**Kick-off memo: single-seat electric multirotor**

Our service crews look after weirs and pumping stations on flood plains. A technician can lose half a day driving round a channel that is 300 m wide. We want a single-seat electric multirotor aircraft with an open-sided cockpit that hops across at low height. We will build ten a year for our own depots.

**Flight**
- Payload is one pilot of 90 kg. Empty mass is 230 kg with batteries.
- It hovers for 10 minutes with a quarter of the charge left.
- Peak thrust is at least 1.75 times the flying weight.
- If any one rotor or electrical part dies, the pilot still lands under control.
- Regular work is in winds up to 10 m/s, with no fatigue limit on the airframe.

**Ground**
- A touch-down at 1.5 m/s, rotors already stopped, may cost a readjustment but no parts.
- It stands on wet grass, with no more than 50 kPa under it anywhere.
- No blade turns lower than 1.8 m above the ground.
- It passes a hangar door 6 m wide and 2.4 m high, ready to fly.
- For road moves it comes apart with hand tools, and each load fits a trailer bed of 2.2 x 4.5 m.
- It works in drizzle and is parked in rain.

**Given**
- Power comes from our stock flight packs: 89 V, 21 Ah, 205 A, 10.3 kg, 516 x 90 x 120 mm. Each has its own fuse and contactor. Our field chargers give 20 A.

**Money and maker**
- Build cost aim: €120,000 each.
- The maker is a fabrication and machine shop. It has no laminating room or autoclave, and no single tool may cost more than €5,000.

## Design

## What the hop demands

I size for 365 kg in the air, pilot and cables included. That is 3,581 N, or 448 N for each of eight rotors. The load cases are 2 g in flight, about all the rotors can pull, and 3 g in a hard landing.

Hover needs about 27 N m at 2,000 rpm per rotor, 5.7 kW at the shaft and roughly 73 A from the pack. Ten minutes with a quarter left takes 73 x 8 x (10/60) / 0.75 = 130 Ah, or more than six packs. Eight packs let each rotor have its own.

## How many rotors, and where

| Layout, sized to the 6 m door | Result |
|---|---|
| Four single rotors of 2.9 m | Largest discs, but three cannot balance the aircraft when one stops. Out. |
| Four coaxial pairs of 2.9 m | Survives a dead rotor, but the lower blades turn under the arms at roof height, 0.74 m from the hub's axis, within reach of a raised hand. Out. |
| Eight rotors on eight straight arms | Seven can balance it, but it needs 8 x 2.0 = 16 m of arm. |
| **Eight rotors on four forked arms** | 12 x 1.08 = 13 m of arm, and the stems are wide enough for packs. |

The motors stand on a 4 m circle, 1,531 mm apart. Rotors of 1,480 mm leave 51 mm between blade paths. Neighbours turn opposite ways. With one dead, the other seven balance lift, roll, pitch and yaw with none above 1.42 times hover thrust: 635 N against 890 N available.

## Aluminium instead of carbon

Carbon laminate would be lighter, but this shop cannot lay it up. I accept about 35 kg more and build the airframe from laser-cut, bent and welded aluminium. One extruded rail section borders every arm, so a single die serves all of them.

Two packs side by side take 182 mm, and the stem is 206 mm clear between the rails' lips. The arm is 128 mm deep, which just takes the 120 mm pack. A hatch opening weakens a box in twist, so each hatch is screwed metal to metal all round with 20 M4 screws.

## Splitting it for the trailer

In one piece the rotor frame is 3.93 m square. Four detachable arms would put a full bending joint in every stem. I split the frame once, into left and right halves. Two spars from each side meet between links, held by eight 12 mm shoulder screws in reamed holes. At 2 g I estimate 14 kN a screw: 14,000 / (12 x 10) = 117 MPa bearing in the spar.

## One rotor drive, eight times

| | Needed | Given |
|---|---|---|
| Torque, hover | 27 N m | 34 N m continuous |
| Torque, full thrust | 54 N m | 54 N m peak, no margin |
| Shaft nut clamp | 0.89 kN thrust | 10 kN |
| Drive pins in the wood | 54 / 0.06 = 900 N each | 900 / (6 x 15) = 10 MPa along the grain |

The motor drives directly, so there is no reducer. The propeller is fixed-pitch, and rotor speed does all the steering. Two 7006 angular-contact bearings, back to back, carry the shaft; thrust passes through the nut and the lower bearing into the base.

The propeller is ash, routed in two hands. Wood shrinks and swells, so disc springs keep about 3.5 kN on each of the six bolts. The motor stands on a mount that bridges the branch's slot, with a 15 mm haunch each side against nodding.

## Cage and cockpit

Two bent 40 x 3 tubes run from chin to deck and bridge the 36 mm gap at the waist. Folded 3 mm frames, plate beams and a central console tie them together. The seat stands on the console. The lap belt ends on a 25 mm bar through the console plates, behind and under the hips.

## Landing on grass

Small wheels would sink, so it stands on three skis. Their soles are 600 mm long, 96 mm wide in front and 150 mm at the tail, which carries about half the weight. A spring would throw the aircraft back up. Friction joints do not, and need only slotted plates, bronze washers and disc springs. They slip at 3.3 kN at each front ski and 3.8 kN at the tail. Over 70 mm that is 10.4 kN x 0.07 m = 728 J. The rear struts are 7075 tube with bonded eyes, since welding would soften that alloy.

## Materials and processes at ten a year

| Pieces | Material | Process and what it asks |
|---|---|---|
| Arm rails | 6061-T6 | extruded, bent soft, aged; few bend radii |
| Ribs, spars, mounts, beams, leg plates | 6061-T6 | laser-cut flat, then drilled or milled |
| Skins, cage frames, seat shell | 5052-H32 | laser, brake or roll; flat facets only |
| Cage tubes | 6061-T6 | bent at 100 mm radius |
| Struts and eyes | 7075-T6 | sawn; turned; bonded |
| Motor base and bell; shaft | 6061-T6; 42CrMo4 | turned |
| Propellers | ash | routed in two set-ups |
| Pod cowls and bosses, lamp caps | PA12 | laser-sintered; 80 cowls a year do not repay a mould |
| Leg fairings | ASA | vacuum-formed, so no undercuts |
| Windscreen, rear window | PC | windscreen drape-formed; both routed |
| Ski soles | HDPE | routed, closely screwed |
| Cushions | foam, leather | cut; stretched over a last |

Motor kits, bearings, controllers, computers, sticks, harness, wheels and fasteners are bought.

## Wiring so that one fault costs at most one rotor

Each pack feeds one controller through its own 35 mm² pair inside a rail. Two 12 V and data lanes share no wire, plug or grommet, and both reach all three flight computers and all packs. The stop switch breaks both lanes. The leads to sticks, nose and tail run inside the cage tubes; those to the overhead switches do not.

## Assembly and service

1. Weld, age, drill and paint the cage; fit the legs and set their friction joints.
2. Fit the fairings, seat, controls and panes.
3. Weld and finish both frame halves, lower them onto the roof bows, shim and bolt them, then fit the links.
4. Fit cowls, motors, controllers and bosses, then trays and packs.
5. Test each lane and each direction of spin. Propellers go on last.

Packs charge in place through inlets under the forks, in about an hour with a charger on each. Changing one means 20 hatch screws and two pack screws. The controller's terminals are reached by taking off three boss screws.

## Check against the brief

| Target | Verdict |
|---|---|
| 90 kg pilot | To be tested: seat and thrust are sized for it |
| 230 kg empty | **Missed**: estimated 265 kg, about 276 with cables; the price of aluminium. Will the buyer take 276 kg, 1 kg more than all sums here are made at, and what the slot skins and the new stiffness add? |
| 10 min hover | To be tested: 0.75 x 21 / 73 h = 13 min |
| Thrust 1.75 x weight | To be tested: 8 x 890 / 3,581 = 1.99 |
| One failure | To be tested: 635 of 890 N needed, about 38 N m, above the continuous rating, so land at once. A lost 12 V lane takes one stick, and one of the lanes the radar altimeter too; how the computers land without them must be worked out and tried |
| 10 m/s wind without fatigue limit | **Missed**: welds at the slots' round ends are good for about 5 m/s. The skins must run on over the slots, past the round ends, but stop short of the pods, where the controllers draw in air. All their welds must be sized for fatigue at 10 m/s; that costs mass and some thrust. The airframe's other welds and joints are sized only for 2 g and 3 g, and need the same sum |
| 1.5 m/s touch-down | **Missed** at the tail: in all, 411 J stand against 728 - 250 (weight sinking 70 mm) = 478 J, if every ski uses its whole stroke. But by its share of the weight the tail must stop 212 J with (3,800 - 1,850) x 0.07 = 137 J, and would hit the ends of its slots. It must slip at about 212 / 0.07 + 1,850 = 4,900 N, with the rear leg and the cage sized for that |
| 50 kPa on grass | To be tested: with the weight under the hub the tail ski carries 1,850 N, and uneven ground or a flexing ski could double the average pressure at one end. A 96 mm sole like those in front would then press 64 kPa, so the tail sole is 150 mm wide: 2 x 1,850 / (0.6 x 0.15) = 41,100 Pa |
| Blades above 1.8 m | Met: about 2.04 m |
| Door 6 x 2.4 m | Met in size: 5.18 x 2.11 m. To be tested: rolling it. Its handling wheels stand clear of a flat floor, so three low jacking trolleys, not in the model yet, must come with it, one under each ski, rated for 250 kg each and lifting at most 100 mm: 2.11 + 0.10 = 2.21 m |
| Trailer 2.2 x 4.5 m | Met in size: half frame 1.96 x 3.93 m without propellers, cage 1.77 x 2.29 m. To be tested: unplugging the looms at the boards and drawing them back through their grommets |
| Rain | To be tested: gaskets, drains, varnished windings. The parts list must still call for the varnish, and for sealed controllers |
| Stock packs, 20 A charging | Met: 524 mm between the ribs for the 516 mm pack, and inlets for 25 A. To be tested: full thrust draws the packs' whole 205 A, so the controllers must cap it as the voltage sags; the 1.75 times asked takes about 73 x 1.75^1.5 = 169 A |
| €120,000 | Not costed; served by welded aluminium and shared pieces. The parts list must be priced |
| €5,000 a tool | Not costed; served by one extrusion die and printed pods. Die, forming moulds and weld jigs need quotes |

The open slots and stiff propellers leave resonances at about 1,200 to 1,800 rpm and above 2,600 rpm, where the rotors must not dwell in wind. Yet with one rotor dead, two others must hold about 2,000 x √0.59 = 1,540 rpm. The stiffness of branches and propellers must be worked out anew, until no speed held in flight lies in a band. Modes must be measured on the ground and an inspection interval set before anyone flies.

## Not to fly with open slots

The model that follows has neither the slot skins, nor the new stiffness, nor the firmer friction joint at the tail. All three, the fatigue sums and the buyer's answer on the mass hold up its release.

design.py (build123d, millimetres) builds the pieces and their assembly, and ends with product, the parts list, where each made piece names the folder of its shop programs. Its other words: bodies: what moves as one, the first standing still; joins: how the copies of a body hold; joints: a tree, each at 0 in the pose drawn; cables: drawn only; order: each copy with the way it comes from, and how far; show: about six seconds of the product at work; carries: the load of its use; yearly: how many are made in a year; spec: the ratings, loads, sizes and flows of such a product; drives: what moves each axis; tools: tool points with their payload; balances: it walks, flies, swims or balances. Part 1 of 4:

FILE: design.py
"""Single-seat octocopter: eight direct-drive rotors on four forked arms, over an open cage on three skis."""

from functools import cache
from math import atan2, cos, degrees, hypot, radians, sin, sqrt, tan

from build123d import *

# The nose points to -x, the pilot's right is +y. Sizes are given for the right side.

# ---- Rotor frame. Heights count from the middle of the arm, u and v run along and across a stem.
MOTOR_CIRCLE = 4000
POD = MOTOR_CIRCLE / 2 * cos(radians(22.5))
FORK = MOTOR_CIRCLE / 2 * sin(radians(22.5))
ARM_Z, ARM_H = 1961, 128
RAIL_W, RAIL_LAND, RAIL_WALL, RAIL_CAP, RAIL_LIP = 32, 7, 2, 3, 10
BAND_TOP, BAND_LOW = 29, -14
RAIL_R, FORK_R, RAIL_PAST = 128, 220, 10
BRANCH_LIP, STEM_LIP, SIDE_LIP, ROOT_LIP = 72, 103, 312, 72
SLOT_AT, LINER_T, LINER_SHORT, HORN = 1180, 0.8, 34, 24
EDGING_Z, EDGING_L, EDGING_W, EDGING_T = -50, 36, 6, 1
SKIN_T = 1.5
INSIDE = ARM_H / 2 - SKIN_T
INLET_U, PANEL_HOLE = 965, 22.4
DRAIN_U, DRAIN_Y, DRAIN_D = (412, 912, 1080), 110, 6
PLATE_T, SHIM_T = 10, 2
BOW_X = 100
SPAR_X = (BOW_X + PLATE_T + SHIM_T, -BOW_X - 2 * PLATE_T - SHIM_T)
SPLICE_Y, SPLICE_Z, SPLICE_T, SPLICE_GAP, SHOULDER_D = 20, 43, 8, 1, 12
EAR_Y, EAR_Z, EAR_W, SPAR_WINDOWS = 240, -93, 48, (125, 235)
RIB_U, RIB_SEAT, PLUG_ROOM = (390, 924), 10, (80, 172)
BAY_U = (RIB_U[0] + RIB_U[1] + PLATE_T) / 2
BAY_SCREW = (RIB_U[1] - RIB_U[0]) / 2
FRAME_T, FRAME_W, FRAME_LAP, COVER_LAP, GASKET_T, HATCH_PITCH = 6, 10, 3, 6, 2, (84, 70)
HATCH_SEAT = ARM_H / 2 + 0.75 * GASKET_T
PACK_L, PACK_W, PACK_H, PACK_V, PACK_LOW, PACK_EAR = 516, 90, 120, 46, -58, 5
POLE_V, POLE_Z, LANE_V, LANE_Z, TAP_Z, SOCKET_DEPTH = 18, 32, 9, 50, 26, 10
TRAY_Y, TRAY_L, TRAY_W, TRAY_T = 192, 180, 196, 3
DAMPER_X, DAMPER_Y, DAMPER_H = 78, 86, 15
CASE_AT, CASE_SCREW, CASE_EAR, CASE_H, CASE_SOCKETS = ((-44, 48), (44, 48), (-44, -35)), 39, 2, 26, (-20, 0, 20)
BOARD_AT, BOARD_L, BOARD_W, BOARD_HOLE, BOARD_T, STANDOFF_H = (44, -36), 80, 72, 4.5, 1.6, 10
PLUG_X, PLUG_Y, PLUG_H = (-21, -7, 7, 21), (24, 7, -10, -27), 11
LID_SCREW, ANTENNA_AT = (50, 55), (0, 20)
LOOM_Y, CROSS_X, CROSS_Z, BUSH_D, BUSH_L, PLUG_L = 280, 40, (BAND_TOP + BAND_LOW) / 2, 14, 5, 7

# ---- Pod and motor. Heights count from the top of the motor mount.
MOUNT_Z, MOUNT_T, MOUNT_TAIL, MOUNT_HALF = -3, 8, 115, 62
HAUNCH_T, HAUNCH_Y = 15, (61, 94)
POD_R, POD_FLAT, POD_OPEN, COWL_T = 116, 87, 73, 2.5
BOSS_R, BOSS_TIP, BOSS_H, BOSS_T = 68, 48, 42, 2.5
MOTOR_PCD, PROP_PCD, PILOT_D = 100, 60, 20  # six M8; six M6
VENT_R, VENT_D, LEAD_AT = 46, 16, (30, 150, 210, 330)
COWL_SCREW_R, COWL_SCREW_AT, COWL_LUG = 63, (-30, 30), 6
ESC_R, ESC_FOOT_R, ESC_FOOT_AT, ESC_FOOT_H, ESC_GAP, ESC_H, ESC_SCREW_R = 50, 60, (45, 135, 225, 315), 24, 16, 89, 37
TERMINAL_X, TERMINAL_Z, TERMINAL_DEPTH, FAN_R, FIN_AT, GRILLE = 8, -58, 8, 29, (5, 15, 46, 58), (6, 8.5, 7)
BEARING_D, BEARING_SPLIT, BEARING_OD, BEARING_B = 30, 41, 55, 13  # 7006
BEARING_Z = (10, 63)
FLANGE_D, FLANGE_T, SPIGOT_D, SPIGOT_H, STEM_D = 120, 12, 62, 4, 66
STACK_Z, STACK_H, STATOR_D, TEETH, POLES = 22, 54, 122, 24, 28
STACK_TOP = STACK_Z + STACK_H
AIR_GAP, MAGNET_T, RING_D = 0.6, 2.6, 135
BELL_D, BELL_FOOT, BELL_SEAT, BELL_TOP, BELL_VENT_R, BELL_VENT_D = 140, 16, 89, 97, 53, 20
SHAFT_FLANGE_D, SHAFT_FLANGE_T, SHAFT_BORE, SPACER_D = 74, 9, 21, 37
NUT_H, TAB_T, KEYWAY_W, KEYWAY_R = 7, 1.25, 6, 12.3  # KM6 nut and MB6 washer
DRIVE_PIN_D, DRIVE_PIN_L = 6, 32
SMALL_DISCS, LARGE_DISCS = (6.4, 14, 1.5, 3.6), (10.5, 23, 2.5, 6)  # DIN 6796 M6 and M10: bore, outside, thickness, a pair as fitted (free 4 and 6.4)
HUB_D, HUB_H, CLAMP_T, SEAT_D = 80, 38, 5, BELL_D + 6
# Blade rows: radius, chord, pitch angle, thickness, share of the hub's oval in the section, height of the chord line, lead of its middle.
BLADE = ((0, 90, 0, 54, 1, 19, 0), (30, 82, 0, 50, 1, 19, 0), (75, 66, 7, 28, 0.55, 17, -1), (125, 98, 18, 22, 0.1, 13, -6), (185, 130, 20, 20, 0, 9, -12), (270, 126, 18, 17, 0, 11, -11),
         (400, 104, 13, 13, 0, 16, -7), (540, 80, 10, 10, 0, 21, -4), (660, 60, 8.5, 7, 0, 25, -3), (740, 38, 7, 5, 0, 27, -6))
# Rotors: x, y, way to the tip of the branch, blade angle at rest, 1 anticlockwise or -1 clockwise.
ROTORS = ((-POD, -FORK, 180, 100, 1), (-FORK, -POD, 270, 159, -1), (FORK, -POD, 270, 20, 1), (POD, -FORK, 0, 102, -1),
          (POD, FORK, 0, 75, 1), (FORK, POD, 90, 170, -1), (-FORK, POD, 90, 10, 1), (-POD, FORK, 180, 105, -1))

# ---- Cage: corners of its outer skin.
CAGE_T, CAGE_R, TUBE_D, TUBE_WALL, TUBE_R = 3, 32, 40, 3, 100
CAGE_MID = Vector(-200, 0, 1250)
ROOF_Y, ROOF_Z, EAVE_Y, EAVE_Z, ROOF_SEAM = 302, 1890, 374, 1832, -20
SCREEN_TOP, DOOR_TOP, CHEEK = Vector(-330, ROOF_Y, ROOF_Z), Vector(-286, EAVE_Y, EAVE_Z), Vector(-771, 295, 1150)
CHIN_TOP, CHIN_LOW, SCREEN_KNEE_Z = Vector(-864, 0, 1160), Vector(-846, 195, 1048), 1196
CHIN_NOTCH = (122, 16)
WAIST_Z, WAIST_GAP, WAIST_T, WAIST_FRONT, WAIST_BACK = 1392, 36, 20, 229, 322
DOOR_BACK, WAIST_OUT, SILL = Vector(170, EAVE_Y, EAVE_Z), Vector(288, 238, WAIST_Z + WAIST_GAP / 2), Vector(370, 168, 1538)
BACK_TOP, BACK_LOW, HEEL = Vector(326, 215, WAIST_Z - WAIST_GAP / 2), Vector(337, 154, 1237), Vector(-210, 405, 614)
TOE, RIM_LOW, RIM_BACK_X, RIM_FRONT_X, RIM_SEAM = Vector(-780, 286, 614), 552, -143, -705, -480
TUBE_ROOF_Z, TUBE_WAIST_X, TUBE_RIM_Z, TUBE_NOSE = 1848, 290, 583, (1215, 255)
BOW_LOW, BOW_TOP = 1845, 1893
GLASS_T, GLASS_DEPTH, SURROUND_T, SURROUND_W = 3, 2, 3, 24
TAPE_W, TAPE_T = 12, 1.1
DECK_Z, DECK_T, DECK_BACK = 605, 3, -230
BEAM_X, BEAM_SCREW_Y, LAP_Z = (-245, -525), (140, 205), 573
CONSOLE_Y, CONSOLE_T, CONSOLE_TOP, TIE_BAR, KEEL_TIE, KEEL_T = 64, 6, 850, (12, 40), 46, 8
SEAT_BEAM_Z, SEAT_BEAM_H, SEAT_BEAM_T = 785, 76, 15
PANEL_TOP, PANEL_LOW, PANEL_T, DISPLAY_AT = (-742, 1100), (-648, 862), 3, 62
SWITCH_X, SWITCH_Y, SWITCH_Z = -68, (-175, -120), 1838  # stop and key, 430 from the pilot's left shoulder
SEAT_BAR_X, SEAT_BAR, SEAT_SCREW_Y, BACK_SCREW_Y = (-380, -80), (30, 15), 105, 25
SEAT_T, PAN_FRONT, PAN_BACK, PAN_Y, PAN_WING, BACK_Y, BACK_WING = 3, -475, -5, 135, 30, 125, 35
PAN_Z = CONSOLE_TOP + SEAT_BAR[1] + SEAT_T
LUMBAR, SHOULDER, HEAD_Z = Vector(100, 0, 945), Vector(WAIST_FRONT - SEAT_T, 0, 1355), 1546
WING_WINDOW = ((76, 28), (102, 88), (240, 60), (240, 28))  # up the seat's back, out along its wing
PAD_T, COVER_T, COVER_R = 25, 1.2, 14
PAN_PAD, BACK_PAD, HEAD_PAD = (420, 244, 50), (370, 224, 40), (104, 216, 46)
SEAM_R, SEAM_DEPTH, SEAM_FORK, BACK_SEAMS = 6, 3, -15, (-58, 58, 180)
STRAP_Y, STRAP_Z, STRAP_W, STRAP_T = 78, 1468, 46, 3
BELT_AT, BELT_Y, BELT_D, BELT_SLOPE, BELT_RISE, ANCHOR_DEPTH = (50, 826), 135, 25, 55, 108, 28
REST_Y, REST_Z, REST_T, STICK_AT, STICK_SCREW, STICK_FLANGE = 352, 1182, 4, (-262, 303), 24, 3
STAY_T, STAY_NECK, STAY_X = 4, 30, (-120, 10)
STAY_Z = (1108, REST_Z - REST_T - STAY_T)
FOOT_Y, FOOT_X, FOOT_T, FOOT_NECK, FOOT_SLOPE, FOOT_SCREW_X = 250, -756, 8, 27, 55, (-722, -648)
HANDLE_D, HANDLE_WALL, HANDLE_L, HANDLE_H, HANDLE_R, HANDLE_AT = 16, 2, 165, 58, 36, (130, 17)
HANDLE_FOOT_D, HANDLE_FOOT_H = 30, 16
LAMP_L, LAMP_H, LAMP_T, LAMP_STEP, LAMP_SCREW_Y, LAMP_BOARD, LAMP_BOARD_Y = 280, 30, 20, 8, 151, (250, 20), 118
CAP_BORE, WASHER_T, PANEL_NUT_H, BARREL_L, LAMP_WAY, ALTIMETER_AT, ALTIMETER_WAY = 5, 0.5, 4, 34, -60, (-470, -95), (-655, -50)

# ---- Landing gear. Front legs in (y, z), the rear leg in (x, z).
LEG_X, LEG_GAP, LEG_T, BAR_T, BRACKET_T = -643, 52, 6, 10, 22
POST_T = LEG_T + SHIM_T
LEG_PIVOT, LINK_PIVOT, LINK_END, SKI_PIN, WHEEL_AXLE = (121, 358), (167, 386), (690, 228), (835, 38), (689, 50)
CRADLE_FLOOR, CRADLE_KNEE = (140, 412), (250, 494)
HIP_PIN, BRACE_H, BRACE_EYE = (300, 506), 18, 15
STROKE, BRACE_SLOT, LINK_SLOT, SHIM_D = 70, 24, 5, 28
PIN_HOLE, SLEEVE_D, LINK_H, LINK_W, LINK_WALL, LINK_R = 10.2, 16, 25, 50, 2, 3
LINK_WASHER = (SLEEVE_D, 24, 0.8)
EYE_W, EYE_L, EYE_SPIGOT, STRUT_D, STRUT_WALL = 28, 95, 60, 36, 3
KEEL_Y, UPRIGHT_T = EYE_W / 2 + SHIM_T, EYE_W - 2 * SHIM_T
STRUTS = {"lower": ((381, 148), (-470, 473)), "middle": ((385, 262), (-85, 556)), "upper": ((446, 298), (45, 712))}
UPRIGHT_PINS, TAIL_AXLE, TAIL_POST, UPRIGHT_SCREW_X = ((632, 245), (592, 112)), (505, 178), (425, 188), (572, 634)
# Widths and screw rows go by the screws that hold the leg: M6 in front, M8 at the tail.
SKI_L, SKI_W, SKI_T, SKI_FLAT, SKI_TIP_Z, SKI_X, TAIL_SKI_X = 950, {6: 100, 8: 154}, 6, 680, 112, -741, 600
STRIP_L, STRIP_T, STRIP_PITCH, STRIP_SCREW_Y, BRACKET_SCREW_Y = 600, 5, 90, {6: 28, 8: 50}, 17
DOUBLER_L, DOUBLER_W, DOUBLER_T = 280, 64, 5
SKI_TOP = STRIP_T + SKI_T + DOUBLER_T
FRONT_WHEEL, REAR_WHEEL = (70, 30, LEG_GAP - 1), (120, 22, EYE_W - 1)  # diameter, tread, hub
HIP_Z, HIP_Y, HIP_FRONT, BLADE_SLOPE, TAIL_Y, FAIRING_T, FAIRING_BLEND = 541, 335, -698, 37.5, 104, 2.6, 24
PAD_Y, PAD_W, APRON_T, APRON_Y, APRON_LEAN = 735, 25, 2, 262, 18

CLEAR = {3: 3.4, 4: 4.5, 5: 5.5, 6: 6.6, 8: 9, 10: 11, 12: 12.2}
M10_WASHER = (10.5, 20, 2)
PITCH = {3: 0.5, 4: 0.7, 5: 0.8, 6: 1, 8: 1.25, 10: 1.5, 12: 1.75}
X, Y, Z = Vector(1, 0, 0), Vector(0, 1, 0), Vector(0, 0, 1)


# ---------------------------------------------------------------- drawing aids

def polar(r, angle):
    return r * cos(radians(angle)), r * sin(radians(angle))


def left(p):
    return Vector(p.X, -p.Y, p.Z)


def both(half):
    """An outline from its half on the + side of the first axis."""
    return [*half, *((-p[0], *p[1:]) for p in reversed(half) if p[0])]


def flanks(half):
    """An outline from its half on the + side of the second axis."""
    return [*half, *((p[0], -p[1], *p[2:]) for p in reversed(half) if p[1])]


def corner_arcs(points, radii):
    """Start, crown and end of the tangent arc at each corner."""
    points, n, stops = [Vector(p) for p in points], len(points), []
    for k, (p, r) in enumerate(zip(points, radii)):
        a, b = points[k - 1] - p, points[(k + 1) % n] - p
        half = radians(a.get_angle(b)) / 2
        if not r or half > 1.56:
            stops.append((p, None, p))
            continue
        room = min(v.length * (0.49 if radii[j] else 0.97) for v, j in ((a, k - 1), (b, (k + 1) % n)))
        back = min(r / tan(half), room)
        crown = (a.normalized() + b.normalized()).normalized() * back * (1 - sin(half)) / cos(half)
        stops.append((p + a.normalized() * back, p + crown, p + b.normalized() * back))
    return stops


def path(points, radii, close=False):
    """Straights through the points, with a tangent arc at each corner that has a radius."""
    stops, n, edges = corner_arcs(points, radii), len(points), []
    for k, (start, crown, end) in enumerate(stops):
        if crown is not None:
            edges.append(Edge.make_three_point_arc(start, crown, end))
        if close or k < n - 1:
            edges.append(Edge.make_line(end, stops[(k + 1) % n][0]))
    return Wire(edges)


def outline(corners, radius=0):
    """A face in XY through (x, y) or (x, y, corner radius)."""
    if sum(a[0] * b[1] - a[1] * b[0] for a, b in zip(corners, [*corners[1:], corners[0]])) < 0:
        corners = corners[::-1]
    return Face(path([c[:2] for c in corners], [c[2] if len(c) > 2 else radius for c in corners], close=True))


def turned(profile):
    """The half section (r, z) of a round piece."""
    return Plane.XZ * outline(profile)


def ribbon(points, t):
    """The section of a strap, t thick, to the left of a line."""
    points = [Vector(p) for p in points]
    sides = [Z.cross(b - a).normalized() for a, b in zip(points, points[1:])]
    far = [p + (u + v) * (t / (1 + u.dot(v))) for p, u, v in zip(points, [sides[0], *sides], [*sides, sides[-1]])]
    return outline([(p.X, p.Y) for p in points + far[::-1]])


def at(point, axis=Z):
    return Location(Plane(Vector(point), z_dir=axis))


def across(x):
    """For a plate drawn in (y, z), from x rearward."""
    return Location(Plane.YZ.offset(x))


def along(y):
    """For a plate drawn in (x, z), from y leftward."""
    return Location(Plane.XZ.offset(-y))


def span(a, b):
    return hypot(b[0] - a[0], b[1] - a[1])


def slant(a, b):
    """In a sketch: the origin at a, x toward b."""
    return Pos(*a) * Rot(0, 0, degrees(atan2(b[1] - a[1], b[0] - a[0])))


def spot(place, *point):
    return (place * Pos(*point)).position


def facet(a, b, c, inside=CAGE_MID):
    """The plane through three corners, facing away from the inside."""
    normal = (b - a).cross(c - a)
    return Plane(a, z_dir=normal if normal.dot(a - inside) > 0 else -normal)


def meet(*planes, x=None, y=None, z=None):
    """The point on these planes that has these coordinates."""
    (a, p), (b, q), (c, r) = [(f.z_dir, f.z_dir.dot(f.origin)) for f in planes] + [(way, v) for way, v in ((X, x), (Y, y), (Z, z)) if v is not None]
    return (b.cross(c) * p + c.cross(a) * q + a.cross(b) * r) / a.dot(b.cross(c))


def flat_xy(plane, point):
    p = plane.to_local_coords(point)
    return p.X, p.Y


def bores(holes):
    """Cutters for a list of (mouth, way in, diameter, depth)."""
    return [Solid.make_cylinder(d / 2, depth, Plane(Vector(mouth), z_dir=way)) for mouth, way, d, depth in holes]


def sinks(points, d):
    """Countersinks for ISO 10642 screws, from z = 0 upward."""
    return [Solid.make_cone(1.12 * d, d / 2, 0.62 * d, Plane((x, y, 0))) for x, y in points]


class Folded:
    """A sheet folded from flat facets, drawn on the first of them, which lies on the plane face.

    facets: (corners, inner bend radius); each shares one edge with an earlier one. The sheet lies behind them.
    corner, corners: radius of the blank's corners, and those that differ. holes: (point, diameter). windows: faces in the flat. openings: (corners, radius)."""

    def __init__(self, face, facets, t, corner=4, corners=(), holes=(), windows=(), openings=()):
        self.t, self.place, self.bends = t, Location(face.offset(-t)), []
        self.maps, self.facets = [face], [list(facets[0][0])]
        if sum(a.cross(b).dot(face.z_dir) for a, b in self.sides(self.facets[0])) < 0:
            self.facets[0].reverse()
        rim = [(p, [self.flat_of(0, p)]) for p in self.facets[0]]
        for points, radius in facets[1:]:
            k, p, q = next((k, p, q) for k, f in enumerate(self.facets) for p, q in self.sides(f) if p in points and q in points)
            points = points if points[points.index(q) - 1] == p else points[::-1]
            points = points[points.index(p)::-1] + points[:points.index(p):-1]
            normal = sum((a.cross(b) for a, b in self.sides(points)), Vector()).normalized()
            parent, edge = self.maps[k], (q - p).normalized()
            angle = atan2(normal.dot(-edge.cross(parent.z_dir)), normal.dot(parent.z_dir))
            factor = 0.38 if radius <= t else 0.43 if radius <= 3 * t else 0.5
            allowance, setback = abs(angle) * (radius + factor * t), (radius + t * (angle < 0)) * tan(abs(angle) / 2)
            a, b = self.flat_of(k, p), self.flat_of(k, q)
            way = (b - a).normalized()
            out = way.cross(Z)
            child = Location(Plane(p, edge, normal)) * Location(Plane(a + out * (allowance - 2 * setback), way, Z)).inverse()
            self.maps.append(Plane(child))
            self.facets.append(points)
            self.bends.append(dict(parent=k, start=a - out * setback, way=way, out=out, span=(b - a).length, allowance=allowance, angle=angle, radius=radius, k=factor))
            i = next(i for i, (v, _) in enumerate(rim) if v == p and rim[(i + 1) % len(rim)][0] == q)
            rim[i][1].append(self.flat_of(-1, p))
            rim[(i + 1) % len(rim)][1].append(self.flat_of(-1, q))
            rim[i + 1:i + 1] = [(v, [self.flat_of(-1, v)]) for v in points[1:-1]]
        radii = [next((r for c, r in corners if v in (c, left(c))), corner) for v, _ in rim]
        middles = [sum(images, Vector()) / len(images) for _, images in rim]
        self.blank = outline([(m.X, m.Y, r) for m, r in zip(middles, radii)])
        cuts = [*windows, *(Pos(self.flat_at(p)) * Face(Wire.make_circle(d / 2)) for p, d in holes), *(outline([tuple(self.flat_at(p))[:2] for p in points], r) for points, r in openings)]
        self.blank = self.blank.cut(*cuts).faces()[0] if cuts else self.blank

    @staticmethod
    def sides(points):
        return zip(points, [*points[1:], points[0]])

    def flat_of(self, k, point):
        return Vector(flat_xy(self.maps[k], point))

    def flat_at(self, point):
        return self.flat_of(min(range(len(self.maps)), key=lambda k: abs(self.maps[k].to_local_coords(point).Z)), point)

    def home(self, k):
        return self.place.inverse() * Location(self.maps[k].offset(-self.t))

    def zone(self, bend):
        """The part of the blank that this bend curves."""
        start, way, out = bend["start"], bend["way"], bend["out"] * bend["allowance"]
        ends = start - way * 300, start + way * (bend["span"] + 300)
        strip = Face(Wire.make_polygon([ends[0], ends[0] + out, ends[1] + out, ends[1]]))
        return next(zone for zone in (self.blank & strip).faces() if 0 < (zone.center() - start).dot(way) < bend["span"])

    def solid(self):
        zones = [self.zone(bend) for bend in self.bends]
        solids = [self.home(bend["parent"]) * self.bend_solid(bend, zone) for bend, zone in zip(self.bends, zones)]
        for part in self.blank.cut(*zones).faces():
            k = min(range(len(self.facets)), key=lambda k: (sum((self.flat_of(k, p) for p in self.facets[k]), Vector()) / len(self.facets[k]) - part.center()).length)
            solids.append(self.home(k) * Solid.extrude(part, Z * self.t))
        return solids[0].fuse(*solids[1:], tol=1e-3).solid()

    def bend_solid(self, bend, zone):
        start, way, out, side, rows = bend["start"], bend["way"], bend["out"], 1 if bend["angle"] > 0 else -1, []
        centre = start + Z * (bend["radius"] + self.t if side > 0 else -bend["radius"])

        def section(f, a, b, more):
            ray = out * sin(abs(bend["angle"]) * f) - Z * side * cos(bend["angle"] * f)
            return Wire.make_polygon([centre + way * s + ray * (bend["radius"] + d) for s, d in ((a, -more), (b, -more), (b, self.t + more), (a, self.t + more))])

        for f in (k / 8 for k in range(9)):
            line = start + out * bend["allowance"] * min(max(f, 1e-6), 1 - 1e-6)
            reach = sorted((Vector(v) - start).dot(way) for v in (zone & Edge.make_line(line - way * 2000, line + way * 2000)).vertices())
            rows.append(Vector(f, reach[0], reach[-1]))
        sections = [section(*row, 1) for row in (rows[0] * 3 - rows[1] * 3 + rows[2], *rows, rows[-1] * 3 - rows[-2] * 3 + rows[-3])]
        roll = Solid.revolve(Face(section(0, -400, bend["span"] + 400, 0)), degrees(abs(bend["angle"])), Axis(centre, out.cross(Z) * side))
        return (roll & Solid.make_loft(sections)).solid()


def folded_piece(sheet, holes=()):
    with BuildPart() as piece:
        add(sheet.solid())
        if holes:
            add(bores(holes), mode=Mode.SUBTRACT)
    return piece.part


# ---------------------------------------------------------------- standard parts

def screw(d, length, head, height, socket):
    with BuildPart() as piece:
        revolve(turned([(0, -length), (d * 0.38, -length), (d / 2, d * 0.12 - length), *head, (0, height)]), Axis.Z)
        with BuildSketch(Plane.XY.offset(height)):
            RegularPolygon(socket / 2, 6, major_radius=False)
        extrude(amount=-0.45 * d, mode=Mode.SUBTRACT)
    return piece.part


def cap_screw(d, length):
    """ISO 4762."""
    head, socket = {3: (5.5, 2.5), 4: (7, 3), 5: (8.5, 4), 6: (10, 5), 8: (13, 6), 10: (16, 8), 12: (18, 10)}[d]
    return screw(d, length, [(d / 2, 0), (head / 2, 0), (head / 2, 0.9 * d), (0.45 * head, d)], d, socket)


def button_screw(d, length):
    """ISO 7380."""
    head, socket = {3: (5.7, 2), 4: (7.6, 2.5), 5: (9.5, 3), 6: (10.5, 4), 8: (14, 5), 10: (17.5, 6)}[d]
    return screw(d, length, [(d / 2, 0), (head / 2, 0), (head / 2, 0.08 * d), (0.43 * head, 0.26 * d), (0.62 * socket, 0.55 * d)], 0.55 * d, socket)


def sunk_screw(d, length):
    """ISO 10642."""
    return screw(d, length, [(d / 2, -0.62 * d), (1.12 * d, 0)], 0, {5: 3, 6: 4, 8: 5}[d])


def shoulder_screw(length):
    """ISO 7379, with 16 mm of M10 beyond its ground f9 shoulder."""
    r = SHOULDER_D / 2 - 0.015
    return screw(10, length + 16, [(5, -length), (r - 0.5, -length), (r, 0.5 - length), (r, 0), (9, 0), (9, 8), (8, 9)], 9, 6)


def dowel(d, length):
    """ISO 2338."""
    with BuildPart() as piece:
        Cylinder(d / 2, length, align=(Align.CENTER, Align.CENTER, Align.MIN))
        chamfer(piece.edges().filter_by(GeomType.CIRCLE), d / 10)
    return piece.part


def disc_pair(bore, outside, t, height):
    """Two conical spring washers, rim to rim, as they are squeezed."""
    r, land, rise = bore / 2, bore / 2 + t, height / 2 - t
    with BuildPart() as piece:
        revolve(turned([(r, 0), (land, 0), (outside / 2, rise), (outside / 2, height - rise), (land, height), (r, height), (r, height - t), (outside / 2 - 1, height / 2), (r, t)]), Axis.Z)
    return piece.part


def lock_nut():
    """ISO 7040 M10."""
    d, flats, height, top = 10, 16, 8.4, 11.4
    with BuildPart() as piece:
        with BuildSketch():
            RegularPolygon(flats / 2, 6, major_radius=False)
        extrude(amount=height)
        revolve(turned([(0, height), (0.47 * flats, height), (0.4 * flats, top), (0, top)]), Axis.Z)
        Hole(d / 2)
    return piece.part


def ring(bore, outside, height, inner_edge=0, outer_edge=0):
    with BuildPart() as piece:
        revolve(turned([(bore / 2, 0, inner_edge), (outside / 2, 0, outer_edge), (outside / 2, height, outer_edge), (bore / 2, height, inner_edge)]), Axis.Z)
    return piece.part


def sleeve_profile(bore, outside, length):
    return [(bore / 2, 0), (outside / 2 - 0.5, 0), (outside / 2, 0.5), (outside / 2, length - 0.5), (outside / 2 - 0.5, length), (bore / 2, length)]


def sleeve(bore, outside, length):
    with BuildPart() as piece:
        revolve(turned(sleeve_profile(bore, outside, length)), Axis.Z)
    return piece.part


def bush(length):
    """A rubber grommet: its collar above z = 0, its shank squeezed in the hole."""
    r = BUSH_D / 2
    with BuildPart() as piece:
        revolve(turned([(r - 1, -length), (r - 0.3, -length), (r + 0.25, 1 - length), (r + 0.25, 0), (r + 1.5, 0), (r + 1.5, 1.5, 0.6), (r - 1, 1.5, 0.8)]), Axis.Z)
    return piece.part


def make_tube_plug():
    """Its hole lets the loom or water out."""
    r = TUBE_D / 2 - TUBE_WALL
    with BuildPart() as piece:
        revolve(turned([(5, 0), (r - 2, 0), (r - 2, -PLUG_L), (r - 0.5, -PLUG_L), (r + 0.3, 2 - PLUG_L), (r + 0.3, 0), (r + 1.5, 0), (r + 1.5, 2, 1), (5, 2)]), Axis.Z)
    return piece.part


def make_link_plug():
    with BuildPart() as piece:
        with BuildSketch():
            RectangleRounded(LINK_H - 1, LINK_W - 1, LINK_R)
        extrude(amount=2)
        with BuildSketch():
            RectangleRounded(LINK_H - 2 * LINK_WALL + 0.5, LINK_W - 2 * LINK_WALL + 0.5, LINK_R - LINK_WALL + 0.25)
            Rectangle(LINK_H - 4 * LINK_WALL, LINK_W - 4 * LINK_WALL, mode=Mode.SUBTRACT)
        extrude(amount=-PLUG_L)
    return piece.part


def make_clinch_nut():
    with BuildPart() as piece:
        revolve(turned([(3, -0.9), (4.35, -0.9), (4.35, 0), (5.5, 0), (5.5, 4), (3, 4)]), Axis.Z)
    return piece.part


# ---------------------------------------------------------------- rotor drive

def six(r, first=0):
    return [polar(r, first + 60 * k) for k in range(6)]


def upright_holes(points, z, d, depth, way=-Z):
    return [((x, y, z), way, d, depth) for x, y in points]


DRIVE_PINS = [(0, -PROP_PCD / 2), (0, PROP_PCD / 2)]
LOWER_SEAT, UPPER_SEAT = (BEARING_OD - 0.035) / 2, (BEARING_OD - 0.02) / 2  # N7; the stator's 0.02 closes the upper seat by the rest
BASE_PROFILE = [(BEARING_OD / 2 + 0.5, -SPIGOT_H), (SPIGOT_D / 2 - 0.5, -SPIGOT_H), (SPIGOT_D / 2, 0.5 - SPIGOT_H), (SPIGOT_D / 2, 0), (FLANGE_D / 2 - 0.5, 0), (FLANGE_D / 2, 0.5),
                (FLANGE_D / 2, FLANGE_T - 0.5), (FLANGE_D / 2 - 0.5, FLANGE_T), (STEM_D / 2 + 3, FLANGE_T), (STEM_D / 2 + 3, STACK_Z), (STEM_D / 2 + 0.01, STACK_Z), (STEM_D / 2 + 0.01, STACK_TOP - 1),
                (STEM_D / 2 - 0.5, STACK_TOP), (BEARING_OD / 2 + 0.5, STACK_TOP), (UPPER_SEAT, STACK_TOP - 0.5), (UPPER_SEAT, BEARING_Z[1]), (BEARING_OD / 2 - 3, BEARING_Z[1]),
                (BEARING_OD / 2 - 3, BEARING_Z[0] + BEARING_B), (LOWER_SEAT, BEARING_Z[0] + BEARING_B), (LOWER_SEAT, 0.5 - SPIGOT_H)]


def make_motor_base():
    """The stator is shrunk onto the stem; a 7006 bearing sits against each end of the inner collar."""
    with BuildPart() as piece:
        revolve(turned(BASE_PROFILE), Axis.Z)
        with Locations(*six(MOTOR_PCD / 2)):
            Hole(8 / 2)
        with Locations(*six(VENT_R, 30)):
            Hole(VENT_D / 2)
    return piece.part


SHAFT_END, SHAFT_TOP, SHAFT_NECK = -3, BELL_TOP + 18, BELL_SEAT - SHAFT_FLANGE_T
SHAFT_PROFILE = [(SHAFT_BORE / 2, SHAFT_END), (BEARING_D / 2 - 1.2, SHAFT_END), (BEARING_D / 2, SHAFT_END + 1.2), (BEARING_D / 2, BEARING_Z[0] + 2), (BEARING_D / 2 + 0.006, BEARING_Z[0] + 2.5),
                 (BEARING_D / 2 + 0.006, STACK_TOP), (BEARING_D / 2 + 3, STACK_TOP), (BEARING_D / 2 + 3, SHAFT_NECK),
                 (SHAFT_FLANGE_D / 2 - 0.5, SHAFT_NECK), (SHAFT_FLANGE_D / 2, SHAFT_NECK + 0.5), (SHAFT_FLANGE_D / 2, BELL_SEAT - 0.5), (SHAFT_FLANGE_D / 2 - 0.5, BELL_SEAT), (PILOT_D / 2 + 0.02, BELL_SEAT),
                 (PILOT_D / 2 + 0.02, BELL_TOP), (PILOT_D / 2 - 0.15, BELL_TOP + 0.5), (PILOT_D / 2 - 0.15, SHAFT_TOP - 1), (PILOT_D / 2 - 1, SHAFT_TOP), (0, SHAFT_TOP), (0, SHAFT_NECK), (SHAFT_BORE / 2, SHAFT_NECK)]


def make_motor_shaft():
    """M30 x 1.5 and a keyway for the lock nut and its washer, a ground k5 journal; its pilot is tight in the bell and free in the propeller."""
    with BuildPart() as piece:
        revolve(turned(SHAFT_PROFILE), Axis.Z)
        with Locations(*six(PROP_PCD / 2)):
            Hole(6 / 2)
        with Locations(*DRIVE_PINS):
            Hole((DRIVE_PIN_D - 0.01) / 2)
        with BuildSketch(Plane.YZ.offset(KEYWAY_R)):
            SlotCenterToCenter(2 * BEARING_Z[0], KEYWAY_W, rotation=90)
        extrude(amount=5, mode=Mode.SUBTRACT)
    return piece.part


SPACER_PROFILE = (BEARING_D + 0.2, SPACER_D, BEARING_Z[1] - BEARING_Z[0] - BEARING_B)


def make_bearing_spacer():
    """Takes the nut's 10 kN between the inner rings; it is faced to its own pair as pressed in, 0.02 short of no play, which leaves 300 N on the balls."""
    return sleeve(*SPACER_PROFILE)


BELL_PROFILE = [(RING_D / 2 + 0.53, BELL_FOOT), (BELL_D / 2 - 0.5, BELL_FOOT), (BELL_D / 2, BELL_FOOT + 0.5), (BELL_D / 2, BELL_TOP - 2), (BELL_D / 2 - 2, BELL_TOP), (PILOT_D / 2, BELL_TOP),
                (PILOT_D / 2, BELL_SEAT + 0.5), (PILOT_D / 2 + 0.5, BELL_SEAT), (RING_D / 2 - 1.5, BELL_SEAT), (RING_D / 2 - 1.5, STACK_TOP), (RING_D / 2 + 0.03, STACK_TOP), (RING_D / 2 + 0.03, BELL_FOOT + 0.5)]


def make_motor_bell():
    with BuildPart() as piece:
        revolve(turned(BELL_PROFILE), Axis.Z)
        with Locations(*six(PROP_PCD / 2)):
            Hole(CLEAR[6] / 2)
        with Locations(*DRIVE_PINS):
            Hole((DRIVE_PIN_D + 0.1) / 2)
        with Locations(*six(BELL_VENT_R, 30), *six(BELL_VENT_R)):
            Hole(BELL_VENT_D / 2)  # cooling air
    return piece.part


def make_stator():
    with BuildPart() as piece:
        add(Pos(0, 0, STACK_Z) * ring(STEM_D, STATOR_D, STACK_H, inner_edge=1))
        with BuildSketch(Plane.XY.offset(STACK_Z)):
            with PolarLocations(STATOR_D / 2 - 8, TEETH, 180 / TEETH):
                Rectangle(20, 2)
        extrude(amount=STACK_H, mode=Mode.SUBTRACT)
        with BuildSketch(Plane.YZ.offset(STEM_D / 2 + 8)):
            with Locations((0, STACK_Z + STACK_H / 2)):
                SlotOverall(STACK_H + 12, 9, rotation=90)
        winding = extrude(amount=16, mode=Mode.PRIVATE)
        with PolarLocations(0, TEETH):
            add(winding)
    return piece.part


def make_magnet_ring():
    with BuildPart() as piece:
        add(Pos(0, 0, STACK_Z) * ring(STATOR_D + 2 * AIR_GAP, RING_D, STACK_H, outer_edge=0.6))
        with BuildSketch(Plane.XY.offset(STACK_Z)):
            with PolarLocations(STATOR_D / 2 + AIR_GAP, POLES):
                Rectangle(2 * MAGNET_T, 3)
        extrude(amount=STACK_H, mode=Mode.SUBTRACT)
    return piece.part


def make_shaft_nut():
    """KM6, tightened to 60 N m."""
    with BuildPart() as piece:
        revolve(turned([(BEARING_D / 2, 0), (22.5, 0), (22.5, NUT_H - 2), (19, NUT_H), (BEARING_D / 2, NUT_H)]), Axis.Z)
        with PolarLocations(22.5, 4):
            Box(4, 5, 4 * NUT_H, mode=Mode.SUBTRACT)
    return piece.part


def make_tab_washer():
    """MB6: its tongue lies in the shaft's keyway and one tab is bent into the nut, which holds whichever way the rotor turns."""
    root = [(19, -TAB_T), (18, -TAB_T), (18, 0), (19, 0)]
    with BuildPart() as piece:
        with BuildSketch():
            Circle(19)
            Circle(BEARING_D / 2 + 0.1, mode=Mode.SUBTRACT)
            with Locations((14.5, 0)):
                Rectangle(4, 5)
        extrude(amount=-TAB_T)
        extrude(turned([*root, (22, -1.4), (22, -6), (22 - TAB_T, -6), (22 - TAB_T, -2)]), 2, both=True)
        tab = extrude(turned([*root, (24.5, -2.5), (24.5, -2.5 - TAB_T)]), 2, both=True, mode=Mode.PRIVATE)
        with PolarLocations(0, 12, 360 / 13, 360 * 12 / 13):
            add(tab)
    return piece.part


def make_clamp_plate():
    with BuildPart() as piece:
        with BuildSketch():
            Circle(HUB_D / 2 - 1)
            Circle(PILOT_D / 2, mode=Mode.SUBTRACT)
            with Locations(*six(PROP_PCD / 2)):
                Circle(CLEAR[6] / 2, mode=Mode.SUBTRACT)
        extrude(amount=CLAMP_T)
    return piece.part


def aerofoil(r, chord, pitch, thick, oval, height, lead, hand):
    """A cambered section with a rounded trailing edge; its nose points to +y on an anticlockwise blade."""
    def point(angle):
        s, side = (1 + cos(angle)) / 2, sin(angle)
        wing = thick * side * (0.72 - 0.62 * s) + 1.5 * side * s + chord * 0.12 * s * (1 - s) * min(pitch / 8, 1)
        u, w = chord * (0.5 - s), oval * thick / 2 * side * (1.35 - 0.35 * side ** 2) + (1 - oval) * wing
        return Vector(r, hand * (lead + u * cos(radians(pitch)) - w * sin(radians(pitch))), height + u * sin(radians(pitch)) + w * cos(radians(pitch)))

    def flank(angles):
        ways = [(point(radians(a + 0.015)) - point(radians(a - 0.015))) * 500 for a in (angles[0], angles[-1])]
        return Edge.make_spline([point(radians(a)) for a in angles], ways, parameters=list(range(len(angles))), scale=False)

    return Wire([flank(range(0, 181, 15)), flank(range(180, 361, 15))])


def blade_row(r):
    """The blade's sizes at that radius, on a smooth curve through its rows."""
    rates = [[(v - u) / (b[0] - a[0]) for u, v in zip(a, b)] for a, b in zip(BLADE, BLADE[1:])]
    slopes = [[1, *[0] * 6], *([2 * p * q / (p + q) if p * q > 0 else 0 for p, q in zip(a, b)] for a, b in zip(rates, rates[1:])), rates[-1]]
    k = max(k for k, row in enumerate(BLADE[:-1]) if row[0] <= r)
    h = BLADE[k + 1][0] - BLADE[k][0]
    t = (r - BLADE[k][0]) / h
    return [(1 + 2 * t) * (1 - t) ** 2 * a + t * (1 - t) ** 2 * h * p + t * t * (3 - 2 * t) * b + t * t * (t - 1) * h * q for a, b, p, q in zip(BLADE[k], BLADE[k + 1], slopes[k], slopes[k + 1])]


def blade(hand):
    with BuildPart() as piece:
        add(Solid.make_loft([aerofoil(r, *blade_row(abs(r))[1:], hand) for r in range(-40, BLADE[-1][0] + 41, 10)]))
        Box(BLADE[-1][0], 200, 200, align=(Align.MIN, Align.CENTER, Align.CENTER), mode=Mode.INTERSECT)
    return piece.part


DRIVE_PIN_DEPTH = SHAFT_NECK + DRIVE_PIN_L + 1 - BELL_TOP


def propeller(hand):
    """1480 mm, 890 N for 54 N m at 2830 rpm, balanced with its bell to G6.3; spot-faced for bell and clamp plate.

    Two pins drive it along the grain, and disc springs keep 3.5 kN on each bolt as the wood dries."""
    with BuildPart() as piece:
        with PolarLocations(0, 2):
            add(blade(hand))
        add(bores([((0, 0, 0), -Z, SEAT_D, 20), ((0, 0, HUB_H), Z, SEAT_D, 20), *upright_holes(DRIVE_PINS, 0, DRIVE_PIN_D + 0.1, DRIVE_PIN_DEPTH, Z)]), mode=Mode.SUBTRACT)
        Hole(PILOT_D / 2)
        with Locations(*six(PROP_PCD / 2)):
            Hole(CLEAR[6] / 2)
    return piece.part


def make_anticlockwise_propeller():
    return propeller(1)


def make_clockwise_propeller():
    return propeller(-1)


MOUNT_BORE = SPIGOT_D + 0.4
MOUNT_TAPS = upright_holes([polar(COWL_SCREW_R, a) for a in COWL_SCREW_AT] + [polar(ESC_FOOT_R, a) for a in ESC_FOOT_AT], MOUNT_T, 4, MOUNT_T)


def mount_outline():
    wide, slot = BRANCH_LIP + RAIL_W - RAIL_WALL, BRANCH_LIP + 10
    return outline(flanks([(MOUNT_HALF, 42, 14), (RAIL_PAST, 68, 20), (RAIL_PAST, wide, 0), (-MOUNT_TAIL, wide, 0), (-MOUNT_TAIL, wide - 10, 4), (-MOUNT_HALF, slot, 14)]))


def haunch_outline(side):
    near, far = (side * y for y in HAUNCH_Y)
    return outline([(RAIL_PAST, near), (RAIL_PAST, far), (-MOUNT_HALF, far), (-MOUNT_HALF, near)])


def make_motor_mount():
    """Bridges the slot. A haunch on each side of the motor keeps the pod's nodding above the blades' beat. Its two tails are welded into the rails, behind the slot liner."""
    with BuildPart() as piece:
        with BuildSketch():
            add(mount_outline())
            Circle(MOUNT_BORE / 2, mode=Mode.SUBTRACT)
            with Locations(*six(MOTOR_PCD / 2)):
                Circle(CLEAR[8] / 2, mode=Mode.SUBTRACT)
            with Locations(*six(VENT_R, 30)):
                Circle(BUSH_D / 2, mode=Mode.SUBTRACT)
        extrude(amount=MOUNT_T)
        with BuildSketch(Plane.XY.offset(MOUNT_T)):
            add([haunch_outline(side) for side in (-1, 1)])
        extrude(amount=HAUNCH_T - MOUNT_T)
        add(bores(MOUNT_TAPS), mode=Mode.SUBTRACT)
    return piece.part


def make_pod_cowl():
    """Slides over the rails' ends. Its heights count from the middle of the arm."""
    h, under, side, play = ARM_H / 2, MOUNT_Z - MOUNT_T, BRANCH_LIP + RAIL_W, 0.4
    land = BRANCH_LIP + RAIL_LAND + play
    with BuildPart() as room:
        revolve(turned([(0, COWL_T - h), (POD_FLAT - 1.5, COWL_T - h), (POD_R - COWL_T, BAND_LOW + 1), (POD_R - COWL_T, BAND_TOP - 7), (POD_FLAT - 1.5, h - COWL_T), (0, h - COWL_T)]), Axis.Z)
        split(bisect_by=Plane.YZ.offset(RAIL_PAST - 1))
    with BuildPart() as piece:
        revolve(turned([(POD_OPEN, -h), (POD_FLAT, -h, 4), (POD_R, BAND_LOW, 12), (POD_R, BAND_TOP - 6, 12), (POD_FLAT, h, 6), (POD_OPEN, h)]), Axis.Z)
        add(room.part, mode=Mode.SUBTRACT)
        branch = outline(both([(land, -h - 1), (land, -h), (side + play, BAND_LOW), (side + play, BAND_TOP), (land, h), (land, h + 1)]))
        extrude(Plane.YZ.offset(RAIL_PAST + play) * branch, 2 * POD_R, dir=-X, mode=Mode.SUBTRACT)
        split(bisect_by=Plane.YZ.offset(-26))
        with BuildSketch(Plane.XY.offset(under)):
            for angle in COWL_SCREW_AT:
                with Locations(Rot(0, 0, angle) * Pos(COWL_SCREW_R - 7, 0)):
                    RectangleRounded(POD_R - COWL_SCREW_R + 3.5, 14, 3, align=(Align.MIN, Align.CENTER))
                with Locations(polar(COWL_SCREW_R, angle)):
                    Circle(CLEAR[4] / 2, mode=Mode.SUBTRACT)
        extrude(amount=-COWL_LUG)
    return piece.part


BOSS_FLOOR = -ARM_H / 2 - BOSS_H
ESC_LOW = MOUNT_Z - MOUNT_T - ESC_H
ESC_SCREWS = [polar(ESC_SCREW_R, 120 * k) for k in range(3)]


def make_pod_boss():
    """Covers the speed controller and ends the slot; air comes in over its rim, and the fan blows it out through the grille in its floor."""
    top, knee = MOUNT_Z - MOUNT_T - COWL_LUG - 6, -ARM_H / 2
    with BuildPart() as piece:
        revolve(turned([(0, BOSS_FLOOR), (BOSS_TIP, BOSS_FLOOR, 5), (BOSS_R, knee), (BOSS_R, top), (BOSS_R - 2, top), (BOSS_R - 2, knee + 0.5), (BOSS_TIP - 1.5, BOSS_FLOOR + BOSS_T, 3), (0, BOSS_FLOOR + BOSS_T)]), Axis.Z)
        with BuildSketch(Plane.XY.offset(BOSS_FLOOR)):
            with Locations(*ESC_SCREWS):
                Circle(7)
        extrude(amount=ESC_LOW - BOSS_FLOOR)
        with Locations(*(at((x, y, BOSS_FLOOR), -Z) for x, y in ESC_SCREWS)):
            CounterBoreHole(CLEAR[4] / 2, 4.3, BOSS_T)
        with BuildSketch(Plane.XY.offset(BOSS_FLOOR)):
            with GridLocations(GRILLE[1], 0, GRILLE[2], 1):
                Rectangle(GRILLE[0], 2 * FAN_R)
            Circle(FAN_R, mode=Mode.INTERSECT)
        extrude(amount=4, mode=Mode.SUBTRACT)
        with BuildSketch(Plane.XZ):  # ways for the cables
            with Locations((0, top)):
                RectangleRounded(64, 72, 8)
        extrude(amount=BOSS_R + 1, both=True, mode=Mode.SUBTRACT)
    return piece.part


def make_speed_controller():
    """Hangs under the motor mount on four feet; z = 0 is the mount's underside. A fan in its base draws 8 l/s through its fins: 45 K for the 130 W of hover.

    Each lead hangs down a groove to a clamp terminal or keyed socket, which is worked from the side, under the rails, while the boss is off."""
    posts, flanks_at = [Rot(0, 0, a) * Pos(VENT_R, 0) for a in LEAD_AT], [(0, -VENT_R), (0, VENT_R)]
    poles = [(x, y) for x in (-TERMINAL_X, TERMINAL_X) for _, y in flanks_at]
    sockets = [*zip((polar(VENT_R, a) for a in LEAD_AT), (8.5, 8.5, 8.5, 5)), *zip(poles, (10.5, 7, 10.5, 7))]
    clamps = [*((spot(post, 7, 0, TERMINAL_Z - 6), -post.position.normalized()) for post in posts[:3]), *(((x, y - 7, TERMINAL_Z - 6), Y) for x, y in poles[::2])]
    with BuildPart() as piece:
        revolve(turned([(0, -ESC_H), (ESC_R - 6, -ESC_H), (ESC_R, 16 - ESC_H), (ESC_R, -ESC_GAP), (0, -ESC_GAP)]), Axis.Z)
        with BuildSketch(Plane.XY.offset(TERMINAL_Z)) as blocks:
            with Locations(*posts):
                Rectangle(14, 13)
            with Locations(*flanks_at):
                Rectangle(2 * TERMINAL_X + 16, 14)
        extrude(amount=ESC_H, mode=Mode.SUBTRACT)
        extrude(blocks.sketch, amount=-12)
        with BuildSketch(Plane.XY.offset(12 - ESC_H)):
            with Locations(*(Rot(0, 0, end + s * a) * Pos(ESC_R, 0) for end in (0, 180) for s in (-1, 1) for a in FIN_AT)):
                Rectangle(ESC_R + 2, 3)
        extrude(amount=ESC_H - ESC_FOOT_H - 16, mode=Mode.SUBTRACT)
        add(Pos(0, 0, -ESC_H) * ring(22, 2 * FAN_R, 15), mode=Mode.SUBTRACT)
        add(bores([*(((x, y, TERMINAL_Z), -Z, d, TERMINAL_DEPTH) for (x, y), d in sockets), *((mouth, way, 4, 1) for mouth, way in clamps)]), mode=Mode.SUBTRACT)
        feet = [polar(ESC_FOOT_R, a) for a in ESC_FOOT_AT]
        with BuildSketch(Plane.XY.offset(-ESC_FOOT_H)):
            with Locations(*(Rot(0, 0, a) * Pos(ESC_FOOT_R - 6, 0) for a in ESC_FOOT_AT)):
                SlotOverall(22, 10)
        extrude(amount=6)
        with BuildSketch():
            with Locations(*feet):
                Circle(4.5)
        extrude(amount=6 - ESC_FOOT_H)
        add(bores(upright_holes(feet, 0, CLEAR[4], ESC_FOOT_H) + upright_holes(ESC_SCREWS, -ESC_H, 4, 10, Z)), mode=Mode.SUBTRACT)
    return piece.part


# ---------------------------------------------------------------- rotor frame, right half

def rail_section():
    """An open extruded section; +x points out of the arm, x = 0 is the middle of its depth."""
    h, w = ARM_H / 2, RAIL_W
    top = [(RAIL_CAP, h - RAIL_LIP), (RAIL_CAP, h - RAIL_CAP), (RAIL_LAND - 0.4, h - RAIL_CAP)]
    outer = [(0, h - RAIL_LIP), (0, h), (RAIL_LAND, h), (w, BAND_TOP), (w, BAND_LOW), (RAIL_LAND, -h), (0, -h), (0, RAIL_LIP - h)]
    inner = [*((x, -z) for x, z in top), (w - RAIL_WALL, BAND_LOW + 0.6), (w - RAIL_WALL, BAND_TOP - 0.7), *top[::-1]]
    return [(x - w / 2, z) for x, z in outer + inner]


def rail_corners(out):
    """Where the lines that run so far outside the rails' lips meet, at the rear stem: hub side, fork, crotch, fork, root."""
    branch, stem = BRANCH_LIP + out, (STEM_LIP + out) * sqrt(2)
    return (SIDE_LIP + out - stem, SIDE_LIP + out), (FORK - branch, FORK - branch + stem), (FORK + branch, FORK + branch), (FORK - branch + stem, FORK - branch), (ROOT_LIP - out + stem, ROOT_LIP - out)


def rail_line(name):
    """Centre line and bend radii; the outside of the arm lies to its left."""
    side, fork, crotch, inner, root = rail_corners(RAIL_W / 2)
    tip, fore = POD + RAIL_PAST, lambda p: (-p[0], p[1])
    return {"side": ([(-fork[0], tip), fore(fork), fore(side), side, fork, (fork[0], tip)], [0, FORK_R, RAIL_R, RAIL_R, FORK_R, 0]),
            "crotch": ([(crotch[0], tip), crotch, (tip, crotch[1])], [0, RAIL_R, 0]),
            "rear": ([(tip, inner[1]), inner, root, (SPAR_X[0] + PLATE_T, root[1])], [0, FORK_R, RAIL_R, 0]),
            "front": ([(SPAR_X[1], root[1]), fore(root), fore(inner), (-tip, inner[1])], [0, RAIL_R, FORK_R, 0])}[name]


def rail(name):
    line = path(*rail_line(name))
    with BuildPart() as piece:
        sweep(Plane(line @ 0, Z.cross(line % 0), line % 0) * outline(rail_section()), line)
    return piece.part

def make_side_rail():
    return rail("side")


def make_crotch_rail():
    return rail("crotch")


def make_rear_rail():
    return rail("rear")


def make_front_rail():
    return rail("front")


ROOT_L = SPAR_X[0] - SPAR_X[1] - PLATE_T
ROOT_HOLES = [((RAIL_W / 2, CROSS_Z, SPAR_X[0] + x), -X, BUSH_D, RAIL_WALL + 1) for x in (-CROSS_X, CROSS_X)]


def make_root_rail():
    """Closes the root between the spars; each lane crosses to the other half by a hole of its own."""
    with BuildPart() as piece:
        extrude(outline(rail_section()), ROOT_L)
        add(bores(ROOT_HOLES), mode=Mode.SUBTRACT)
    return piece.part


LINER_L = POD - LINER_SHORT - SLOT_AT
LINER_STEP, LINER_STEP_Z = MOUNT_HALF + 4 - LINER_SHORT, MOUNT_Z - MOUNT_T - 1


def make_slot_liner():
    """Closes both rails of a branch, and goes in from below: its ends are stepped for the motor mount. The origin is the centre of the slot's round end."""
    with BuildPart() as piece:
        with BuildSketch():
            with Locations((LINER_L, 0)):
                SlotCenterToCenter(2 * LINER_L, 2 * BRANCH_LIP)
                SlotCenterToCenter(2 * LINER_L, 2 * (BRANCH_LIP - LINER_T), mode=Mode.SUBTRACT)
            split(bisect_by=Plane.YZ.offset(LINER_L), keep=Keep.BOTTOM)
        extrude(amount=ARM_H / 2, both=True)
        with BuildSketch(Plane.XZ):
            with Locations((LINER_L, LINER_STEP_Z)):
                RectangleRounded(2 * LINER_STEP, ARM_H, 2, align=(Align.CENTER, Align.MIN))
        extrude(amount=BRANCH_LIP, both=True, mode=Mode.SUBTRACT)
    return piece.part


def make_edge_strip():
    """Covers the liner's end where the leads turn out of the rail."""
    with BuildPart() as piece:
        with BuildSketch():
            Circle(LINER_T / 2 + EDGING_T)
            Rectangle(EDGING_W, LINER_T + 2 * EDGING_T, align=(Align.MAX, Align.CENTER))
            Rectangle(EDGING_W, LINER_T, align=(Align.MAX, Align.CENTER), mode=Mode.SUBTRACT)
        extrude(amount=EDGING_L)
    return piece.part


STEMS = (Rot(0, 0, 45), Rot(0, 0, 135))


def arm_plan():
    """All that lies between the rails' lips, up to the slots."""
    side, fork, crotch, inner, root = rail_corners(0)
    end, grown = SLOT_AT - HORN, RAIL_W / 2
    with BuildSketch() as plan:
        add(outline(both([(*root, RAIL_R - grown), (*inner, FORK_R + grown), (end, inner[1]), (end, crotch[1]), (*crotch, RAIL_R + grown), (crotch[0], end), (fork[0], end), (*fork, FORK_R + grown), (*side, RAIL_R + grown)])))
        with Locations(*both([(SLOT_AT, FORK), (FORK, SLOT_AT)])):
            Circle(BRANCH_LIP, mode=Mode.SUBTRACT)
    return plan.sketch


DAMPERS = [(sx * DAMPER_X, sy * DAMPER_Y) for sx in (-1, 1) for sy in (-1, 1)]
LID_RECESS = (TRAY_L + 6 + 2 * FRAME_W, TRAY_W + 6 + 2 * FRAME_W)


def make_bottom_deck():
    with BuildPart() as piece:
        with BuildSketch():
            add(arm_plan())
            with Locations(*(stem * Pos(INLET_U, v) for stem in STEMS for v in (-PACK_V, PACK_V))):
                Circle(PANEL_HOLE / 2, mode=Mode.SUBTRACT)
            with Locations(Pos(0, DRAIN_Y), *(stem * Pos(u, 0) for stem in STEMS for u in DRAIN_U)):
                Circle(DRAIN_D / 2, mode=Mode.SUBTRACT)
            with Locations(*((x + PLATE_T / 2, EAR_Y) for x in SPAR_X)):
                Rectangle(PLATE_T + 0.6, EAR_W + 0.6, mode=Mode.SUBTRACT)
            with Locations(*((x, TRAY_Y + y) for x, y in DAMPERS)):
                Circle(CLEAR[4] / 2, mode=Mode.SUBTRACT)
            with Locations((0, LOOM_Y)):
                Circle(BUSH_D / 2, mode=Mode.SUBTRACT)
        extrude(amount=SKIN_T)
    return piece.part


def make_hub_deck():
    with BuildPart() as piece:
        with BuildSketch():
            add(arm_plan())
            with Locations(*(stem * Pos(RIB_U[0], 0) for stem in STEMS)):
                Rectangle(POD, 2 * STEM_LIP + 2, align=(Align.MIN, Align.CENTER), mode=Mode.SUBTRACT)
                RectangleRounded(2 * PLUG_ROOM[0], PLUG_ROOM[1], 12, mode=Mode.SUBTRACT)  # a hand reaches the packs' plugs
            with Locations((0, 0)):
                Rectangle(FORK + 100, FORK + 100, mode=Mode.INTERSECT)
            with Locations((0, TRAY_Y)):
                add(lid_outline(0), mode=Mode.SUBTRACT)
        extrude(amount=SKIN_T)
    return piece.part


def make_fork_plate():
    with BuildPart() as piece:
        with BuildSketch():
            add(STEMS[0].inverse() * arm_plan())
            split(bisect_by=Plane.YZ.offset(RIB_U[1] + PLATE_T))
            with Locations((RIB_U[1] + PLATE_T, 0)):
                RectangleRounded(2 * PLUG_ROOM[0], PLUG_ROOM[1], 12, mode=Mode.SUBTRACT)  # a hand reaches the packs' plugs
        extrude(amount=SKIN_T)
    return piece.part


RIB_TAPS = [((v, RIB_SEAT, PLATE_T / 2), -Y, 5, RIB_SEAT) for v in (-PACK_V, PACK_V)]


def rail_tongue(lip):
    """The end of a rib or spar, which reaches between a rail's lips to its band."""
    band = lip + RAIL_W - RAIL_WALL
    return [(lip, -INSIDE), (lip, -46), (band, BAND_LOW + 4), (band, BAND_TOP - 4), (lip, 48)]


def make_stem_rib():
    """Drawn in (v, z). The hatch frame lies on its horns, and the packs' ears in its notch."""
    top, notch = HATCH_SEAT - FRAME_T, PLUG_ROOM[1] / 2 - FRAME_W
    with BuildPart() as piece:
        with BuildSketch():
            add(outline(both([*rail_tongue(STEM_LIP), (STEM_LIP, top), (notch, top), (notch, RIB_SEAT, 6)])))
            with Locations(*both([(PACK_V + 2, -26)])):
                RectangleRounded(84, 52, 12, mode=Mode.SUBTRACT)
            with Locations(*both([(STEM_LIP + 4, 12)])):
                Circle(14, mode=Mode.SUBTRACT)
        extrude(amount=PLATE_T)
        add(bores(RIB_TAPS), mode=Mode.SUBTRACT)
    return piece.part


SPLICE_BOLTS = flanks([(SPLICE_Y, SPLICE_Z)])


def make_hub_spar():
    """Drawn in (y, z). It butts on that of the other half, between two links, and its ear hangs the cage."""
    ear, end = (EAR_Y - EAR_W / 2, EAR_Y + EAR_W / 2), SPLICE_GAP / 2
    with BuildPart() as piece:
        with BuildSketch():
            add(outline([(end, -INSIDE, 3), (ear[0], -INSIDE), (ear[0], EAR_Z - 22, 20), (ear[1], EAR_Z - 22, 20), (ear[1], -INSIDE), *rail_tongue(SIDE_LIP), (SIDE_LIP, INSIDE), (end, INSIDE, 3)]))
            with Locations(*((y, 0) for y in SPAR_WINDOWS)):
                RectangleRounded(82, 74, 24, mode=Mode.SUBTRACT)
            with Locations(*SPLICE_BOLTS):
                Circle(SHOULDER_D / 2, mode=Mode.SUBTRACT)
            with Locations((EAR_Y, EAR_Z)):
                Circle(CLEAR[12] / 2, mode=Mode.SUBTRACT)
        extrude(amount=PLATE_T)
    return piece.part


def make_hub_link():
    """One on each face of a pair of spars. At 2 g a shoulder screw takes 14 kN in double shear, in holes reamed H8 through all three: 120 MPa bearing, 280 MPa bending."""
    with BuildPart() as piece:
        with BuildSketch():
            add(outline(both([(50, -ARM_H / 2), (50, -52), (37, -22), (36, INSIDE)]), 8))
            SlotOverall(56, 20, rotation=90, mode=Mode.SUBTRACT)
            with Locations(*both(SPLICE_BOLTS)):
                Circle(SHOULDER_D / 2, mode=Mode.SUBTRACT)
        extrude(amount=SPLICE_T)
    return piece.part


# Lids: a frame is welded in under each opening. The lid bears on the skins round it and squeezes a foam gasket, which lies in the recess, by a quarter.
# A hatch closes its stem's box, so it is screwed all round, metal on metal, onto a frame that stands proud of the skins. Its gasket lies on the skins round that frame, squeezed by a quarter.

BAY_END = BAY_SCREW + PLATE_T / 2 + PLUG_ROOM[0]
HATCH_SCREWS = [*((k * HATCH_PITCH[0], s * (STEM_LIP - FRAME_W / 2)) for s in (-1, 1) for k in range(-3, 4)), *((s * (BAY_END - FRAME_W / 2), k * HATCH_PITCH[1]) for s in (-1, 1) for k in (-1, 0, 1))]
LID_SCREWS = both(flanks([(LID_SCREW[0], (LID_RECESS[1] - FRAME_W) / 2), ((LID_RECESS[0] - FRAME_W) / 2, LID_SCREW[1])]))


def bay_outline(inset):
    """So far inside the opening of a bay and its two plug rooms."""
    rib, room = BAY_END - PLUG_ROOM[0] - inset, PLUG_ROOM[1] / 2 - inset
    return outline(both(flanks([(rib, STEM_LIP - inset, 2), (rib, room, 1 if inset else 0), (BAY_END - inset, room, 12 - min(inset, 6))])))
